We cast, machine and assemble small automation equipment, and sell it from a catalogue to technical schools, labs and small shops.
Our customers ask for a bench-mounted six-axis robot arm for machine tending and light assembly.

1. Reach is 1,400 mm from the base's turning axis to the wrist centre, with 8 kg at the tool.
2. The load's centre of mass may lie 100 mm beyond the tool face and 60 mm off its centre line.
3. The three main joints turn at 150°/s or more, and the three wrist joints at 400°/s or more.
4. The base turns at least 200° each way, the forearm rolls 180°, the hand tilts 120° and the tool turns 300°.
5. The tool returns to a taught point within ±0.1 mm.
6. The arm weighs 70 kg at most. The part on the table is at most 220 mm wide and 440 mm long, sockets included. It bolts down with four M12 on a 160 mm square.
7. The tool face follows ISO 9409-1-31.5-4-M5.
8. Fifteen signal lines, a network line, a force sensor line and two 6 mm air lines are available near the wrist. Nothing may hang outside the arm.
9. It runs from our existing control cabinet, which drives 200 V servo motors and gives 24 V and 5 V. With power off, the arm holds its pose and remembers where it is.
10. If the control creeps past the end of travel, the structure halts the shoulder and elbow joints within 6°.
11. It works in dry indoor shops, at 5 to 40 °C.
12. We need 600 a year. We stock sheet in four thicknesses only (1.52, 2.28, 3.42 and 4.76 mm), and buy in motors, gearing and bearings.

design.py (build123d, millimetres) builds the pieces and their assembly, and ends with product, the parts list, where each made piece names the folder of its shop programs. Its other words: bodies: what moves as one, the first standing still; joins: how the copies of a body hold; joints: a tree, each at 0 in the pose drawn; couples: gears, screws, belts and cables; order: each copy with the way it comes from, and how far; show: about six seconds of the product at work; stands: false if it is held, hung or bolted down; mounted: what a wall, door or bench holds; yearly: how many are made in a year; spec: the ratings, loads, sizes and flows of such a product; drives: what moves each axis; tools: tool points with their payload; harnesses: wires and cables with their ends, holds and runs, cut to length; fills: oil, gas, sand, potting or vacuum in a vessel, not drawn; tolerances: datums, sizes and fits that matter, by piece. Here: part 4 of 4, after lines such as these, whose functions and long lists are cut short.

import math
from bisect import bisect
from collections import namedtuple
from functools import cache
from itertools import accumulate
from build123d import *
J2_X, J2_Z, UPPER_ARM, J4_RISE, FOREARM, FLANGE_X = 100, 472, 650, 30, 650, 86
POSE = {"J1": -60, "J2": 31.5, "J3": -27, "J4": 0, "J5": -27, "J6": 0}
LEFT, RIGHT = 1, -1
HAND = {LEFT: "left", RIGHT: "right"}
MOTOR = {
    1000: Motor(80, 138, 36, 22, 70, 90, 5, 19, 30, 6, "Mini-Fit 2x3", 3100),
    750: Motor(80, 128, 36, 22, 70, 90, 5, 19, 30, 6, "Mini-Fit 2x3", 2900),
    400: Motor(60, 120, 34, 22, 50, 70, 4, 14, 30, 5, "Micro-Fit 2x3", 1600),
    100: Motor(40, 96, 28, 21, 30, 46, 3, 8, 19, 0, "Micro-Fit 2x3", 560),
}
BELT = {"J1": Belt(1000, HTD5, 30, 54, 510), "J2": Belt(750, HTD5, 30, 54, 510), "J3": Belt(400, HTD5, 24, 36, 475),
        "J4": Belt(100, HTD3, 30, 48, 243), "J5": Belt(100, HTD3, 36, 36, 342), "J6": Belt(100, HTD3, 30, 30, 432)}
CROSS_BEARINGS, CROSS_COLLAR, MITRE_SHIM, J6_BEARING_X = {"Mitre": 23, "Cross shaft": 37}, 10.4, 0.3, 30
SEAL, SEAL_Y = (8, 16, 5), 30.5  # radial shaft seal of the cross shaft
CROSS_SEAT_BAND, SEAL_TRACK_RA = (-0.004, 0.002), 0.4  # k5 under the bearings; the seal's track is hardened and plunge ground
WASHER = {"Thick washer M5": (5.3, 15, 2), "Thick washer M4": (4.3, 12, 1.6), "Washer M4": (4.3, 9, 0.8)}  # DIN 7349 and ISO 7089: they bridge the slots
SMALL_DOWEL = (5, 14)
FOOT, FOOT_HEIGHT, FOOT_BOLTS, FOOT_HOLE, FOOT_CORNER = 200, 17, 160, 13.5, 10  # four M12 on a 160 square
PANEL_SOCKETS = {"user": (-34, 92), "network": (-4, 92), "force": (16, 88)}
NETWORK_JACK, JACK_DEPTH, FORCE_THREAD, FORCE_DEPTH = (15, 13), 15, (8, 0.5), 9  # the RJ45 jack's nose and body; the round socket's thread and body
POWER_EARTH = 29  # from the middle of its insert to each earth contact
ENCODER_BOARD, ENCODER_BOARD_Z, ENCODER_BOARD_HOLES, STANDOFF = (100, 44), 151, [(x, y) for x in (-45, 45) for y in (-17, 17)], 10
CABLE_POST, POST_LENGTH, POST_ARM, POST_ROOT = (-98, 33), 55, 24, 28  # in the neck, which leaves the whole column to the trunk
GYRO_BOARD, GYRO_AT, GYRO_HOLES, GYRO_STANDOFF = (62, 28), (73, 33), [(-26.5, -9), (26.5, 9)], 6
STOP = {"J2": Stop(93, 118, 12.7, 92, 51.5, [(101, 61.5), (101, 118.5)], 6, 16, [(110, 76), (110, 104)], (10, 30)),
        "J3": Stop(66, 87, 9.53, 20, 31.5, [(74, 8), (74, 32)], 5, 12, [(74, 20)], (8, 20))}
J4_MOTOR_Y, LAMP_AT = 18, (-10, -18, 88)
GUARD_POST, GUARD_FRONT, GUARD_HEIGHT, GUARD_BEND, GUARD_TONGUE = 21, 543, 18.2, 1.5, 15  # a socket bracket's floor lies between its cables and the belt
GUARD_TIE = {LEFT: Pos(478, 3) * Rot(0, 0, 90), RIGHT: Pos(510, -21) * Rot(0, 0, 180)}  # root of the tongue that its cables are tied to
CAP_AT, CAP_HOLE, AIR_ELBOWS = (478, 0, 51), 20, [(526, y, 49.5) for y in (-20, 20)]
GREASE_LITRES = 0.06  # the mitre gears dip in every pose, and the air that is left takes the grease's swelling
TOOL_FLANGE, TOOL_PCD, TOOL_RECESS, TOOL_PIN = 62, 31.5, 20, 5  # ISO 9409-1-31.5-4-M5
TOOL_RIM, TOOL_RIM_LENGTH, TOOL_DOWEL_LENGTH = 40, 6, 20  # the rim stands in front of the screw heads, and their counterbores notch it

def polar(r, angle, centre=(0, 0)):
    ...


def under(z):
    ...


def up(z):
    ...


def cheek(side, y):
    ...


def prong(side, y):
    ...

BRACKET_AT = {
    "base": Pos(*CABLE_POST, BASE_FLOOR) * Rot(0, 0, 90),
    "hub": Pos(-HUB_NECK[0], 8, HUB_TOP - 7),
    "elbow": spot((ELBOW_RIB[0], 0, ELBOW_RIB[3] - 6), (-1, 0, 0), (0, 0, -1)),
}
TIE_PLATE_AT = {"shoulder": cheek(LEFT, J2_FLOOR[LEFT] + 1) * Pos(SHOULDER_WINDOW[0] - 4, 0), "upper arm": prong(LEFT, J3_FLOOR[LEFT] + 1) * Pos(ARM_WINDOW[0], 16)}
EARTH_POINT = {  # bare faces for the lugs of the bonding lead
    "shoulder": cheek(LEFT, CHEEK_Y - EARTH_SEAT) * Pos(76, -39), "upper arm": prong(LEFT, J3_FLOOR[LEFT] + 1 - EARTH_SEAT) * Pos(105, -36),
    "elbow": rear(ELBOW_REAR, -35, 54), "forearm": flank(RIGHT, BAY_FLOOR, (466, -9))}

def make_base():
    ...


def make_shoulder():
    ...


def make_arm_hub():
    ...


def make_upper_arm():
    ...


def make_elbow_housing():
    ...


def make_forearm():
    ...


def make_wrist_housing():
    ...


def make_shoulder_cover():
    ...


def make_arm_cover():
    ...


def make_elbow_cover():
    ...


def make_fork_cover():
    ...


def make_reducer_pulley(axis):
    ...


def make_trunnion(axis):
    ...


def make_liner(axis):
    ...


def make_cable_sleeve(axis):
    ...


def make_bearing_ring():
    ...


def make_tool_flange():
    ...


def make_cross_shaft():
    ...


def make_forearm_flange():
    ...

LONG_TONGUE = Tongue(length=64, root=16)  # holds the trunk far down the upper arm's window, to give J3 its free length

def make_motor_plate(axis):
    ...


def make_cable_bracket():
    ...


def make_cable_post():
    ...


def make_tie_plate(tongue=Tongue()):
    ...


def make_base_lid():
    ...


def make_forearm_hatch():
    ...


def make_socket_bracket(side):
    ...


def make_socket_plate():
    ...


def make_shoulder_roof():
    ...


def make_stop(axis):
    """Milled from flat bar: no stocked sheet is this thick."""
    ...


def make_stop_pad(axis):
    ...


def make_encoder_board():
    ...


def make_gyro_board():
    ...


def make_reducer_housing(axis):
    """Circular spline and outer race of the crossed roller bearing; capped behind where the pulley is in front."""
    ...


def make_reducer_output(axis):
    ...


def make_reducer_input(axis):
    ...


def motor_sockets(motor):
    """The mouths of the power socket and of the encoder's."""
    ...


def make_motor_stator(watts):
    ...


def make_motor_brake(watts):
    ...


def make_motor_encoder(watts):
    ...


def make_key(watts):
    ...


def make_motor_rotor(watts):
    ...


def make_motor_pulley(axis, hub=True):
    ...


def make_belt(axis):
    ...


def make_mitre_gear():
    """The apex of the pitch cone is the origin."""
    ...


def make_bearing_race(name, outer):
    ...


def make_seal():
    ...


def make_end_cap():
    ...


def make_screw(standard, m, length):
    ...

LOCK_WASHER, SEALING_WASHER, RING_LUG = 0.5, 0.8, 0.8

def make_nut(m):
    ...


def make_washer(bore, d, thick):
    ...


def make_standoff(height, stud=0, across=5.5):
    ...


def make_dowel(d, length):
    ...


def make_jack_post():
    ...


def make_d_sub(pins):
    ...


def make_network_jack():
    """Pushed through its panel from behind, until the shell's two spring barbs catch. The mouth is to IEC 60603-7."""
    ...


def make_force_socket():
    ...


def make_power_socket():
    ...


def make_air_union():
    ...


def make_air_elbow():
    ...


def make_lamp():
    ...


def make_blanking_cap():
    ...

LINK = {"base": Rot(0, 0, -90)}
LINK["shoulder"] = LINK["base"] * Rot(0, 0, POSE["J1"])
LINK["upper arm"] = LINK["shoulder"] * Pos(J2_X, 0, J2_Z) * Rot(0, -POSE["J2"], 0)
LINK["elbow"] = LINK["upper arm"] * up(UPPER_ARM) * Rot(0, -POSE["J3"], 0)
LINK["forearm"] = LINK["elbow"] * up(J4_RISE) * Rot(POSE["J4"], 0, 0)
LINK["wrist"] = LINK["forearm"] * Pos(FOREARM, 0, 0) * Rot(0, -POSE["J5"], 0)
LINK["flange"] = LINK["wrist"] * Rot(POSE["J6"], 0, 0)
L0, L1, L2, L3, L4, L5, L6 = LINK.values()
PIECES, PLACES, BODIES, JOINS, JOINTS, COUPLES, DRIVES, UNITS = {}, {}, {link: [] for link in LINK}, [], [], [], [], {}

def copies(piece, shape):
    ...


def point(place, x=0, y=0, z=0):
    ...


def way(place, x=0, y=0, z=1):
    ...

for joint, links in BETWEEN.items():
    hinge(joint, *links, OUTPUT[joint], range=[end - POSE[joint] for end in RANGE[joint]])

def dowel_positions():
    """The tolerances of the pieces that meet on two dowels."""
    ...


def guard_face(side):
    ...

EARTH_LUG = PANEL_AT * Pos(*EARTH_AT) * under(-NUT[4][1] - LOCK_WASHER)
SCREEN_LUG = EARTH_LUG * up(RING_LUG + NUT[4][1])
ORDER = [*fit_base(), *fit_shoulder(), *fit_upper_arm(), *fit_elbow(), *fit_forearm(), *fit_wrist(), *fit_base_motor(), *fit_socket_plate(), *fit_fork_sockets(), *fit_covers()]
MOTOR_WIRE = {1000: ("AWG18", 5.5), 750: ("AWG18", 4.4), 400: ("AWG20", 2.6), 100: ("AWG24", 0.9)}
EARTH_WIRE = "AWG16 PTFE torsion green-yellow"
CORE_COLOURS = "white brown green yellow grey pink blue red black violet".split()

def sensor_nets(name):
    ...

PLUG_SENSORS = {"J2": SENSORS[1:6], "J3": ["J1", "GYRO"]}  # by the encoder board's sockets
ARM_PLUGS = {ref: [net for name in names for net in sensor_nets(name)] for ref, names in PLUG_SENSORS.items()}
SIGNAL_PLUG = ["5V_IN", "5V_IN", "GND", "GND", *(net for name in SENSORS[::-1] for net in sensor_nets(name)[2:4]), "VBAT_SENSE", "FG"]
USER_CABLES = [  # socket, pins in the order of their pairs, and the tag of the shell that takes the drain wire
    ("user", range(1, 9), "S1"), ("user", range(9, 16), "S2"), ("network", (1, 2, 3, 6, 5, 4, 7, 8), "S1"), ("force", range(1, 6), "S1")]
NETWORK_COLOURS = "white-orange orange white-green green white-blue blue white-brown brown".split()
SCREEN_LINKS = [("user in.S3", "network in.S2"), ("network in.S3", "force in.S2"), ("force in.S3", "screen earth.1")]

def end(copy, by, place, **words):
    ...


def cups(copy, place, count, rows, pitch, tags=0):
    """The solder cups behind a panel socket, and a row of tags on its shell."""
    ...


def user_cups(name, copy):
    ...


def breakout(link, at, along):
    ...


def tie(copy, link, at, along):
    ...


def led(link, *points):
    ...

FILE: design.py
def motor_ends(axis):
    motor, (stator, _, encoder, _) = MOTOR[BELT[axis].watts], UNITS[axis]
    places = [PLACES[piece][int(copy) - 1] for piece, copy in (name.rsplit("-", 1) for name in (stator, encoder))]
    power, signal = (place * mouth for place, mouth in zip(places, motor_sockets(motor)))
    step = {"J1": "@J1 motor", "J4": "@elbow", "J5": "@J5 motor", "J6": "@J6 motor"}.get(axis)  # J3's leads reach out of its window: it is plugged outside, and the plugs go in through the notch
    words = {"keyed": "length and label", **({"after": step} if step else {})}
    return {f"{axis} motor": end(stator, motor.plug, power, **words), f"{axis} sensor": end(encoder, "JST GH 6", signal, **words)}


def earth_lug(k, link, angle):
    face = LINK[link] * EARTH_POINT[link] * up(LOCK_WASHER)
    return {"on": f"Earth screw-{k}", "by": "ring M4", "at": point(face), "out": way(face, *polar(1, angle), 0), "row": way(face)}


def motor_wires(k, axis):
    size, amps = MOTOR_WIRE[BELT[axis].watts]
    lines = [(f"{axis}_U", size, "red", amps), (f"{axis}_V", size, "white", amps), (f"{axis}_W", size, "black", amps), ("PE", size, "green-yellow", 0),
             (f"{axis}_BRAKE", "AWG24", "yellow", 0.5), ("0V_BRAKE", "AWG24", "blue", 0.5)]
    return [[net, f"power.{6 * k + pin + 1}", f"{axis} motor.{pin + 1}", f"{gauge} PTFE torsion 600 V {colour}", load] for pin, (net, gauge, colour, load) in enumerate(lines)]


def cable(start, finish, cores, colours=CORE_COLOURS, amps=0.1):
    """Twisted pairs in a screen; a core is its net and its two pins, and the last is the drain wire."""
    pairs = len(cores) // 2
    return {"kind": f"{pairs}x2x0.08 screened FEP torsion robot cable 300 V", "d": 3.8 if pairs > 3 else 3.5, "from": start, "to": finish,
            "cores": [[net, str(a), str(b), *(("black", 0) if net == "FG" else (colours[k], amps))] for k, (net, a, b) in enumerate(cores)]}


def sensor_cable(ref, name, first):
    return cable(f"board {ref}", f"{name} sensor", [(net, first + k, 1 + k) for k, net in enumerate(sensor_nets(name))])


def user_cable(name, pins, tag):
    cores = [*((f"{name.upper()}{pin}", pin, pin) for pin in pins), ("FG", tag, tag)]
    return cable(f"{name} in", f"{name} out", cores, NETWORK_COLOURS if name == "network" else CORE_COLOURS, 0.5 if name == "user" else 0.1)


def braided(*via):
    return {"via": list(via), "cover": "braid"}


CHEEK, PRONG = L1 * cheek(LEFT, 0), L2 * prong(LEFT, 0)
J1_RISE = [(-45, 30, 36), (-8, 6, 42), (6, -3, 75), (0, 0, 150), (0, 0, 260)]  # one bend that hangs clear of floor and wall, then straight up the axis
J4_COIL = [(150 + 20 * k, *polar(min(22, 9 * (k + 1)), 89 - 39 * k)) for k in range(14)]
BONDED = ["power earth 2", *(f"{link} earth" for link in EARTH_POINT)]
ENDS = {
    "power": cups("Power socket-1", PLACES["Power socket"][0] * under(-6), 42, 6, 4),
    **{f"power earth {k}": end("Power socket-1", "ferrule", PLACES["Power socket"][0] * Pos(x, 0) * under(-6)) for k, x in ((1, POWER_EARTH), (2, -POWER_EARTH))},
    "earth": {"on": "Earth stud-1", "by": "ring M4", "at": point(EARTH_LUG), "out": way(L0, 0, -0.5, -1), "row": way(EARTH_LUG)},
    "screen earth": {"on": "Earth stud-1", "by": "ring M4", "at": point(SCREEN_LUG), "out": way(L0, 0, 0.5, -1), "row": way(SCREEN_LUG)},
    **{f"{link} earth": earth_lug(k + 1, link, angle) for k, (link, angle) in enumerate(zip(EARTH_POINT, (70, 50, 155, -50)))},
    **{f"board {ref}": {"board": "Encoder board-1", "ref": ref} for ref in ARM_PLUGS},
    "GYRO sensor": {"board": "Gyro board-1", "ref": "J1", "after": "Gyro board-1"},
    "lamp": end("Power lamp-1", "spade 2.8", L3 * Pos(LAMP_AT) * under(-16), pitch=6, after="@elbow"),
    **{f"{name} {side}": user_cups(name, k + 1) for name in PANEL_SOCKETS for k, side in enumerate(("in", "out"))},
    **{f"air {k + 1} in": end(f"Air union-{k + 1}", "fitting", place * under(-18)) for k, place in enumerate(PLACES["Air union"])},
    **{f"air {k + 1} out": end(f"Air elbow-{k + 1}", "fitting", place * under(-8), after="Blanking cap-1") for k, place in enumerate(PLACES["Air elbow"])},
    **{name: words for axis in POSE for name, words in motor_ends(axis).items()},
}
HOLDS = {
    "panel": breakout(L0, (-212, 22, 36), (0.2, 1, -0.4)),
    "base": tie("Cable post-1", L0 * BRACKET_AT["base"], (15, -13, POST_LENGTH - 3), (-0.1, -1, 0)),
    "cheek": tie("Tie plate-1", L1 * TIE_PLATE_AT["shoulder"], (18, 0, 12), (-1, 0, 0)),
    "J2 branch": breakout(L1, (-10, 88, 350), (-0.3, -0.85, -0.45)),
    "hub": tie("Cable bracket-1", L2 * BRACKET_AT["hub"], (13.6, 0, -18), (0, 0, 1)),
    "J3 branch": breakout(L2, (-18, 22, 365), (0, 0.3, 1)),
    "prong": {**tie("Long tie plate-1", L2 * TIE_PLATE_AT["upper arm"], (58, -15, -5), (-1, -0.1, 0.38)), "after": "Gyro board-1"},
    "elbow": {**tie("Cable bracket-2", L3, (10, 0, 37), (1, -0.04, -0.31)), "after": "@elbow"},
    "J4 branch": breakout(L3, (18, -18, 52), (-1, 0, 0.1)),
    "fork": {**tie("J6 motor plate-1", L4, (460, 8, -33.5), (1, 0, 0)), "after": "@J6 motor"},
    **{hand: {**tie(f"{hand.title()} socket bracket-1", guard_face(side) * GUARD_TIE[side], (13, 0, 4), (-1, 0, 0.25)), "after": f"@{hand} sockets"}
       for side, hand in HAND.items()},
}
RUNS = [
    *([name, length, "panel"] for name, length in (("power", 60), ("power earth 2", 60), ("board J2", 130), ("board J3", 125), ("user in", 80), ("network in", 80), ("force in", 90), ("air 1 in", 105), ("air 2 in", 125))),
    ["power earth 1", 68, "earth"], ["force in", 52, "screen earth"],
    braided("panel", 150, *led(L0, (-185, 53, 32), (-130, 54, 58)), "base"),
    ["power", 105, *led(L0, (-228, -22, 62)), "J1 motor"], ["board J3", 200, *led(L0, (-205, -30, 100), (-232, -25, 30)), "J1 sensor"],
    ["base", 510, *led(L0, *J1_RISE), *led(L1, (-2, 14, 286), (2, 50, 300), (14, 84, 330)), "cheek"],  # takes J1's turn as twist; tied untwisted at mid travel
    ["cheek", 132, *led(L1, (32, 105, 408), (4, 102, 386)), "J2 branch"], ["cheek", 65, "shoulder earth"],
    ["J2 branch", 168, *led(L1, (-45, 40, 332), (-58, -10, 352)), "J2 motor"], ["J2 branch", 135, *led(L1, (-38, 58, 338), (-54, 36, 360)), "J2 sensor"],
    ["cheek", 385, *led(CHEEK, (60, 22, 111), (15, 25, 110), (16, 16, 88)), *led(L2, (-19, 52, -13), (52, 26, -25)), "hub"],
    braided("hub", 310, *led(L2, (-12, 10, 290)), "J3 branch", 116, *led(L2, (-18, 42, 435)), "prong"),
    ["J3 branch", 190, *led(L2, (-50, 10, 410), (-50, -35, 400), (-22, -25, 405)), "J3 motor"], ["J3 branch", 158, *led(L2, (-2, 4, 405), (30, 12, 410), (32, 38, 430)), "J3 sensor"],
    ["prong", 92, *led(PRONG, (140, 18, 84)), "GYRO sensor"], ["prong", 95, *led(PRONG, (150, -30, 80)), "upper arm earth"],
    ["prong", 479, *led(PRONG, (130, -12, 86), (85, -5, 89), (42, -6, 89), (-24, -21, 88), (-14, 3, 68)),
     *led(L3, (4, 46, -14), (-51, 20, 2), (-42, 13, 42), (-16, 4, 47)), "elbow"],
    ["elbow", 50, *led(L3, (28, -10, 42)), "J4 branch"], ["elbow", 62, *led(L3, (26, 6, 24), (16, 14, 14)), "J4 motor"],
    ["elbow", 134, *led(L3, (30, -6, 16), (10, -4, 0), (-26, -4, 6)), "J4 sensor"], ["J4 branch", 48, "lamp"], ["J4 branch", 116, *led(L3, (0, -9, 66), (-40, -10, 70), (-64, -12, 66)), "elbow earth"],
    ["elbow", 600, *led(L4, (50, 0, 0), (120, 0, 0), *J4_COIL), "fork"],
    ["fork", 50, "J5 motor"], ["fork", 50, *led(L4, (476, -4, -28)), "J6 motor"], ["fork", 85, *led(L4, (476, -12, -38), (474, -38, -30)), "forearm earth"],
    ["fork", 75, *led(L4, (486, 32, -31)), "J5 sensor"], ["fork", 94, *led(L4, (481, -15, -28), (481, -40, -23)), "J6 sensor"],
    ["fork", 92, *led(L4, (480, 32, -35), (479, 52, -29)), "left", 77, *led(L4, (486, 64, 13), (510, 66, 21)), "user out"],
    ["fork", 97, *led(L4, (480, -14, -36), (480, -42, -33)), "right"], ["right", 31, "network out"], ["right", 38, "force out"],
    *(braided("fork", 128, *led(L4, (492, y * 0.6, -33), (506, y * 0.7, -15), (512, y, 12)), f"air {k + 1} out") for k, (_, y, _) in enumerate(AIR_ELBOWS)),
]
HARNESSES = [
    {"name": "Signal", "after": "Encoder board-1", "ends": {"socket": cups("D-sub socket 25-1", PLACES["D-sub socket 25"][0] * under(-6), 25, 2, 2.8), "board": {"board": "Encoder board-1", "ref": "J1"}},
     "runs": [{"via": ["socket", 65, *led(L0, (-224, 24, 124)), "board"], "cover": "twisted"}],
     "wires": [[net, f"socket.{k + 1}", f"board.{k + 1}", f"AWG26 PTFE {CORE_COLOURS[k % 10]}", 0.4 if k < 4 else 0.05] for k, net in enumerate(SIGNAL_PLUG)]},
    {"name": "Arm", "after": "J2 belt-1", "ends": ENDS, "holds": HOLDS, "runs": RUNS,  # tied while base and hub are open; each further link is threaded over it
     "wires": [*(wire for k, axis in enumerate(POSE) for wire in motor_wires(k, axis)), ["PE", "power earth 1.1", "earth.1", EARTH_WIRE],
               *(["PE", f"{start}.1", f"{finish}.1", EARTH_WIRE] for start, finish in zip(BONDED, BONDED[1:])),
               ["LAMP", "power.37", "lamp.1", "AWG24 PTFE torsion orange", 0.02], ["0V_LAMP", "power.38", "lamp.2", "AWG24 PTFE torsion blue", 0.02],
               *(["FG", start, finish, "AWG20 PTFE black"] for start, finish in SCREEN_LINKS)],
     "cables": [*(sensor_cable(ref, name, 6 * k + 1) for ref, names in PLUG_SENSORS.items() for k, name in enumerate(names)), *(user_cable(*each) for each in USER_CABLES),
                *({"kind": "PU hose 6x4", "d": 6, "from": f"air {k} in", "to": f"air {k} out"} for k in (1, 2))]},
]

if __name__ == "__main__":
    assembly = Compound(children=[
        *copies("Base", make_base()),  # Base
        *copies("Cable post", make_cable_post()),  # Cable post
        *copies("J1 reducer pulley", make_reducer_pulley("J1")),  # J1 reducer pulley
        *copies("Large motor plate", make_motor_plate("J1")),  # Large motor plate
        *copies("Shoulder", make_shoulder()),  # Shoulder
        *copies("J1 cable sleeve", make_cable_sleeve("J1")),  # J1 cable sleeve
        *copies("Tie plate", make_tie_plate()),  # Tie plate
        *copies("Long tie plate", make_tie_plate(LONG_TONGUE)),  # Long tie plate
        *copies("Shoulder roof", make_shoulder_roof()),  # Shoulder roof
        *copies("J2 reducer pulley", make_reducer_pulley("J2")),  # J2 reducer pulley
        *copies("Arm hub", make_arm_hub()),  # Arm hub
        *copies("Bearing ring", make_bearing_ring()),  # Bearing ring
        *copies("Cable bracket", make_cable_bracket()),  # Cable bracket
        *copies("J2 trunnion", make_trunnion("J2")),  # J2 trunnion
        *copies("J2 cable liner", make_liner("J2")),  # J2 cable liner
        *copies("Upper arm", make_upper_arm()),  # Upper arm
        *copies("Large stop pad", make_stop_pad("J2")),  # Large stop pad
        *copies("Stop pad", make_stop_pad("J3")),  # Stop pad
        *copies("J2 stop", make_stop("J2")),  # J2 stop
        *copies("Gyro board", make_gyro_board()),  # Gyro board
        *copies("J3 reducer pulley", make_reducer_pulley("J3")),  # J3 reducer pulley
        *copies("J3 motor plate", make_motor_plate("J3")),  # J3 motor plate
        *copies("J4 reducer pulley", make_reducer_pulley("J4")),  # J4 reducer pulley
        *copies("J4 motor plate", make_motor_plate("J4")),  # J4 motor plate
        *copies("Elbow housing", make_elbow_housing()),  # Elbow housing
        *copies("J3 stop", make_stop("J3")),  # J3 stop
        *copies("J3 trunnion", make_trunnion("J3")),  # J3 trunnion
        *copies("J3 cable liner", make_liner("J3")),  # J3 cable liner
        *copies("Forearm flange", make_forearm_flange()),  # Forearm flange
        *copies("J4 cable sleeve", make_cable_sleeve("J4")),  # J4 cable sleeve
        *copies("Forearm", make_forearm()),  # Forearm
        *copies("J5 reducer pulley", make_reducer_pulley("J5")),  # J5 reducer pulley
        *copies("Wrist housing", make_wrist_housing()),  # Wrist housing
        *copies("J5 trunnion", make_trunnion("J5")),  # J5 trunnion
        *copies("Cross shaft", make_cross_shaft()),  # Cross shaft
        *copies("J5 motor plate", make_motor_plate("J5")),  # J5 motor plate
        *copies("J6 motor plate", make_motor_plate("J6")),  # J6 motor plate
        *copies("Tool flange", make_tool_flange()),  # Tool flange
        *copies("Socket plate", make_socket_plate()),  # Socket plate
        *copies("Left socket bracket", make_socket_bracket(LEFT)),  # Left socket bracket
        *copies("Right socket bracket", make_socket_bracket(RIGHT)),  # Right socket bracket
        *copies("Encoder board", make_encoder_board()),  # Encoder board
        *copies("Base lid", make_base_lid()),  # Base lid
        *copies("Forearm hatch", make_forearm_hatch()),  # Forearm hatch
        *copies("Elbow cover", make_elbow_cover()),  # Elbow cover
        *copies("Shoulder cover", make_shoulder_cover()),  # Shoulder cover
        *copies("Arm cover", make_arm_cover()),  # Arm cover
        *copies("Fork cover", make_fork_cover()),  # Fork cover
        *copies("Air elbow", make_air_elbow()),  # Air elbow
        *copies("Air union", make_air_union()),  # Air union
        *copies("Blanking cap", make_blanking_cap()),  # Blanking cap
        *copies("Cross shaft bearing inner ring", make_bearing_race("Cross shaft", outer=False)),  # Cross shaft bearing inner ring
        *copies("Cross shaft bearing outer ring", make_bearing_race("Cross shaft", outer=True)),  # Cross shaft bearing outer ring
        *copies("Cross shaft pulley", make_motor_pulley("J6", hub=False)),  # Cross shaft pulley
        *copies("Cross shaft seal", make_seal()),  # Cross shaft seal
        *copies("D-sub socket 15", make_d_sub(15)),  # D-sub socket 15
        *copies("D-sub socket 25", make_d_sub(25)),  # D-sub socket 25
        *copies("Force sensor socket", make_force_socket()),  # Force sensor socket
        *copies("Socket nut", make_nut(FORCE_THREAD[0])),  # Socket nut
        *copies("Network jack", make_network_jack()),  # Network jack
        *copies("J1 belt", make_belt("J1")),  # J1 belt
        *copies("J1 reducer housing", make_reducer_housing("J1")),  # J1 reducer housing
        *copies("J1 reducer output", make_reducer_output("J1")),  # J1 reducer output
        *copies("J1 reducer wave generator", make_reducer_input("J1")),  # J1 reducer wave generator
        *copies("J2 bearing inner ring", make_bearing_race("J2", outer=False)),  # J2 bearing inner ring
        *copies("J2 bearing outer ring", make_bearing_race("J2", outer=True)),  # J2 bearing outer ring
        *copies("J2 belt", make_belt("J2")),  # J2 belt
        *copies("J2 reducer housing", make_reducer_housing("J2")),  # J2 reducer housing
        *copies("J2 reducer output", make_reducer_output("J2")),  # J2 reducer output
        *copies("J2 reducer wave generator", make_reducer_input("J2")),  # J2 reducer wave generator
        *copies("J3 bearing inner ring", make_bearing_race("J3", outer=False)),  # J3 bearing inner ring
        *copies("J3 bearing outer ring", make_bearing_race("J3", outer=True)),  # J3 bearing outer ring
        *copies("J3 belt", make_belt("J3")),  # J3 belt
        *copies("J3 reducer housing", make_reducer_housing("J3")),  # J3 reducer housing
        *copies("J3 reducer output", make_reducer_output("J3")),  # J3 reducer output
        *copies("J3 reducer wave generator", make_reducer_input("J3")),  # J3 reducer wave generator
        *copies("J4 belt", make_belt("J4")),  # J4 belt
        *copies("J4 reducer housing", make_reducer_housing("J4")),  # J4 reducer housing
        *copies("J4 reducer output", make_reducer_output("J4")),  # J4 reducer output
        *copies("J4 reducer wave generator", make_reducer_input("J4")),  # J4 reducer wave generator
        *copies("J5 bearing inner ring", make_bearing_race("J5", outer=False)),  # J5 bearing inner ring
        *copies("J5 bearing outer ring", make_bearing_race("J5", outer=True)),  # J5 bearing outer ring
        *copies("J5 belt", make_belt("J5")),  # J5 belt
        *copies("J5 input bearing inner ring", make_bearing_race("J5 input", outer=False)),  # J5 input bearing inner ring
        *copies("J5 input bearing outer ring", make_bearing_race("J5 input", outer=True)),  # J5 input bearing outer ring
        *copies("J5 motor pulley", make_motor_pulley("J5")),  # J5 motor pulley
        *copies("J5 reducer housing", make_reducer_housing("J5")),  # J5 reducer housing
        *copies("J5 reducer output", make_reducer_output("J5")),  # J5 reducer output
        *copies("J5 reducer wave generator", make_reducer_input("J5")),  # J5 reducer wave generator
        *copies("J6 belt", make_belt("J6")),  # J6 belt
        *copies("J6 end cap", make_end_cap()),  # J6 end cap
        *copies("J6 input bearing inner ring", make_bearing_race("J6 input", outer=False)),  # J6 input bearing inner ring
        *copies("J6 input bearing outer ring", make_bearing_race("J6 input", outer=True)),  # J6 input bearing outer ring
        *copies("J6 reducer housing", make_reducer_housing("J6")),  # J6 reducer housing
        *copies("J6 reducer output", make_reducer_output("J6")),  # J6 reducer output
        *copies("J6 reducer wave generator", make_reducer_input("J6")),  # J6 reducer wave generator
        *copies("Jack post", make_jack_post()),  # Jack post
        *copies("Lock washer", make_washer(4.3, 8, LOCK_WASHER)),  # Lock washer
        *copies("Mitre bearing inner ring", make_bearing_race("Mitre", outer=False)),  # Mitre bearing inner ring
        *copies("Mitre bearing outer ring", make_bearing_race("Mitre", outer=True)),  # Mitre bearing outer ring

        *copies("Mitre gear", make_mitre_gear()),  # Mitre gear
        *copies("Mitre shim", make_washer(8.1, 11, MITRE_SHIM)),  # Mitre shim
        *copies("Motor 100 W brake", make_motor_brake(100)),  # Motor 100 W brake
        *copies("Motor 100 W encoder", make_motor_encoder(100)),  # Motor 100 W encoder
        *copies("Motor 100 W rotor", make_motor_rotor(100)),  # Motor 100 W rotor
        *copies("Motor 100 W stator", make_motor_stator(100)),  # Motor 100 W stator
        *copies("Motor 1000 W brake", make_motor_brake(1000)),  # Motor 1000 W brake
        *copies("Motor 1000 W encoder", make_motor_encoder(1000)),  # Motor 1000 W encoder
        *copies("Motor 1000 W rotor", make_motor_rotor(1000)),  # Motor 1000 W rotor
        *copies("Motor 1000 W stator", make_motor_stator(1000)),  # Motor 1000 W stator
        *copies("Motor 400 W brake", make_motor_brake(400)),  # Motor 400 W brake
        *copies("Motor 400 W encoder", make_motor_encoder(400)),  # Motor 400 W encoder
        *copies("Motor 400 W rotor", make_motor_rotor(400)),  # Motor 400 W rotor
        *copies("Motor 400 W stator", make_motor_stator(400)),  # Motor 400 W stator
        *copies("Motor 750 W brake", make_motor_brake(750)),  # Motor 750 W brake
        *copies("Motor 750 W encoder", make_motor_encoder(750)),  # Motor 750 W encoder
        *copies("Motor 750 W rotor", make_motor_rotor(750)),  # Motor 750 W rotor
        *copies("Motor 750 W stator", make_motor_stator(750)),  # Motor 750 W stator
        *copies("Parallel key 5", make_key(400)),  # Parallel key 5
        *copies("Parallel key 6", make_key(750)),  # Parallel key 6
        *copies("Power lamp", make_lamp()),  # Power lamp
        *copies("Power socket", make_power_socket()),  # Power socket
        *copies("Sealing washer", make_washer(4.3, 9, SEALING_WASHER)),  # Sealing washer
        *copies("Standoff M3x10", make_standoff(STANDOFF)),  # Standoff M3x10
        *copies("Standoff M3x6", make_standoff(GYRO_STANDOFF, stud=6)),  # Standoff M3x6
        *copies("Standoff M3x21", make_standoff(GUARD_POST, stud=6)),  # Standoff M3x21
        *copies("Thick washer M4", make_washer(*WASHER["Thick washer M4"])),  # Thick washer M4
        *copies("Thick washer M5", make_washer(*WASHER["Thick washer M5"])),  # Thick washer M5
        *copies("Washer M4", make_washer(*WASHER["Washer M4"])),  # Washer M4
        *copies("Timing pulley bore 14", make_motor_pulley("J3")),  # Timing pulley bore 14
        *copies("Timing pulley bore 19", make_motor_pulley("J1")),  # Timing pulley bore 19
        *copies("Timing pulley bore 8", make_motor_pulley("J4")),  # Timing pulley bore 8
        *copies("Button screw M3x6", make_screw("ISO7380", 3, 6)),  # Button screw M3x6
        *copies("Button screw M3x8", make_screw("ISO7380", 3, 8)),  # Button screw M3x8
        *copies("Button screw M4x10", make_screw("ISO7380", 4, 10)),  # Button screw M4x10
        *copies("Button screw M4x12", make_screw("ISO7380", 4, 12)),  # Button screw M4x12
        *copies("Button screw M4x6", make_screw("ISO7380", 4, 6)),  # Button screw M4x6
        *copies("Button screw M4x8", make_screw("ISO7380", 4, 8)),  # Button screw M4x8
        *copies("Cap screw M3x10", make_screw("ISO4762", 3, 10)),  # Cap screw M3x10
        *copies("Cap screw M3x12", make_screw("ISO4762", 3, 12)),  # Cap screw M3x12
        *copies("Cap screw M3x14", make_screw("ISO4762", 3, 14)),  # Cap screw M3x14
        *copies("Cap screw M3x16", make_screw("ISO4762", 3, 16)),  # Cap screw M3x16
        *copies("Cap screw M3x35", make_screw("ISO4762", 3, 35)),  # Cap screw M3x35
        *copies("Cap screw M3x8", make_screw("ISO4762", 3, 8)),  # Cap screw M3x8
        *copies("Cap screw M4x10", make_screw("ISO4762", 4, 10)),  # Cap screw M4x10
        *copies("Cap screw M4x12", make_screw("ISO4762", 4, 12)),  # Cap screw M4x12
        *copies("Cap screw M4x16", make_screw("ISO4762", 4, 16)),  # Cap screw M4x16
        *copies("Cap screw M4x20", make_screw("ISO4762", 4, 20)),  # Cap screw M4x20
        *copies("Cap screw M4x25", make_screw("ISO4762", 4, 25)),  # Cap screw M4x25
        *copies("Cap screw M4x30", make_screw("ISO4762", 4, 30)),  # Cap screw M4x30
        *copies("Cap screw M4x40", make_screw("ISO4762", 4, 40)),  # Cap screw M4x40
        *copies("Cap screw M5x12", make_screw("ISO4762", 5, 12)),  # Cap screw M5x12
        *copies("Cap screw M5x16", make_screw("ISO4762", 5, 16)),  # Cap screw M5x16
        *copies("Cap screw M6x16", make_screw("ISO4762", 6, 16)),  # Cap screw M6x16
        *copies("Cap screw M6x25", make_screw("ISO4762", 6, 25)),  # Cap screw M6x25
        *copies("Cap screw M8x20", make_screw("ISO4762", 8, 20)),  # Cap screw M8x20
        *copies("Cap screw M8x25", make_screw("ISO4762", 8, 25)),  # Cap screw M8x25
        *copies("Cap screw M8x35", make_screw("ISO4762", 8, 35)),  # Cap screw M8x35
        *copies("Dowel", make_dowel(6, 16)),  # Dowel
        *copies("Flange dowel", make_dowel(*SMALL_DOWEL)),  # Flange dowel
        *copies("Tool dowel", make_dowel(SMALL_DOWEL[0], TOOL_DOWEL_LENGTH)),  # Tool dowel
        *copies("Large stop dowel", make_dowel(*STOP["J2"].dowel)),  # Large stop dowel
        *copies("Stop dowel", make_dowel(*STOP["J3"].dowel)),  # Stop dowel
        *copies("Earth screw", make_screw("ISO7380", 4, 8)),  # Earth screw
        *copies("Earth stud", make_screw("ISO4762", 4, 16)),  # Earth stud
        *copies("Nut M12", make_nut(12)),  # Nut M12
        *copies("Nut M4", make_nut(4)),  # Nut M4
        *copies("Set screw M3x5", make_screw("ISO4026", 3, 5)),  # Set screw M3x5
        *copies("Set screw M4x5", make_screw("ISO4026", 4, 5)),  # Set screw M4x5
    ])

product = {
    "name": "Six-axis robot arm, 1400 mm, 8 kg",
    "yearly": 600,
    "pieces": PIECES,
    "bodies": BODIES,
    "joins": JOINS,
    "joints": JOINTS,
    "couples": COUPLES,
    "drives": DRIVES,
    "tools": [{"on": "Tool flange-1", "at": point(L6, FLANGE_X), "payload_kg": 8}],
    "harnesses": HARNESSES,
    "order": ORDER,
    "tolerances": {**dowel_positions(), "Cross shaft": {"features": [{"at": [0, SEAL[0] / 2, SEAL_Y + SEAL[2] / 2], "size": list(CROSS_SEAT_BAND), "ra": SEAL_TRACK_RA}]}},
    "fills": [{"in": "Wrist housing-1", "of": "semi-fluid gear grease", "litres": GREASE_LITRES}],
    "stands": False,
    "mounted": ["Base-1"],
    "spec": {"grams": 62000, "mates": [["Tool flange-1", f"PCD {TOOL_PCD}"], ["Base-1", f"holes {FOOT_BOLTS}"]],
             "loads": [{"on": "Tool flange-1", "newtons": 80, "way": [0, 0, -1], "at": point(L6, FLANGE_X)}]},
    "show": [{"move": {axis: angle - POSE[axis] for axis, angle in zip(POSE, angles)}, "seconds": seconds} for angles, seconds in (
        ((-110, -25, -5, 0, -60, 0), 1), ((-110, -48, -12, 0, -30, 90), 0.7), ((-110, -10, 0, 0, -80, 90), 0.7),
        ((10, 10, 30, 110, 60, -100), 1.2), ((135, -35, -5, 0, -50, -280), 1.3), (POSE.values(), 1.6))],
}
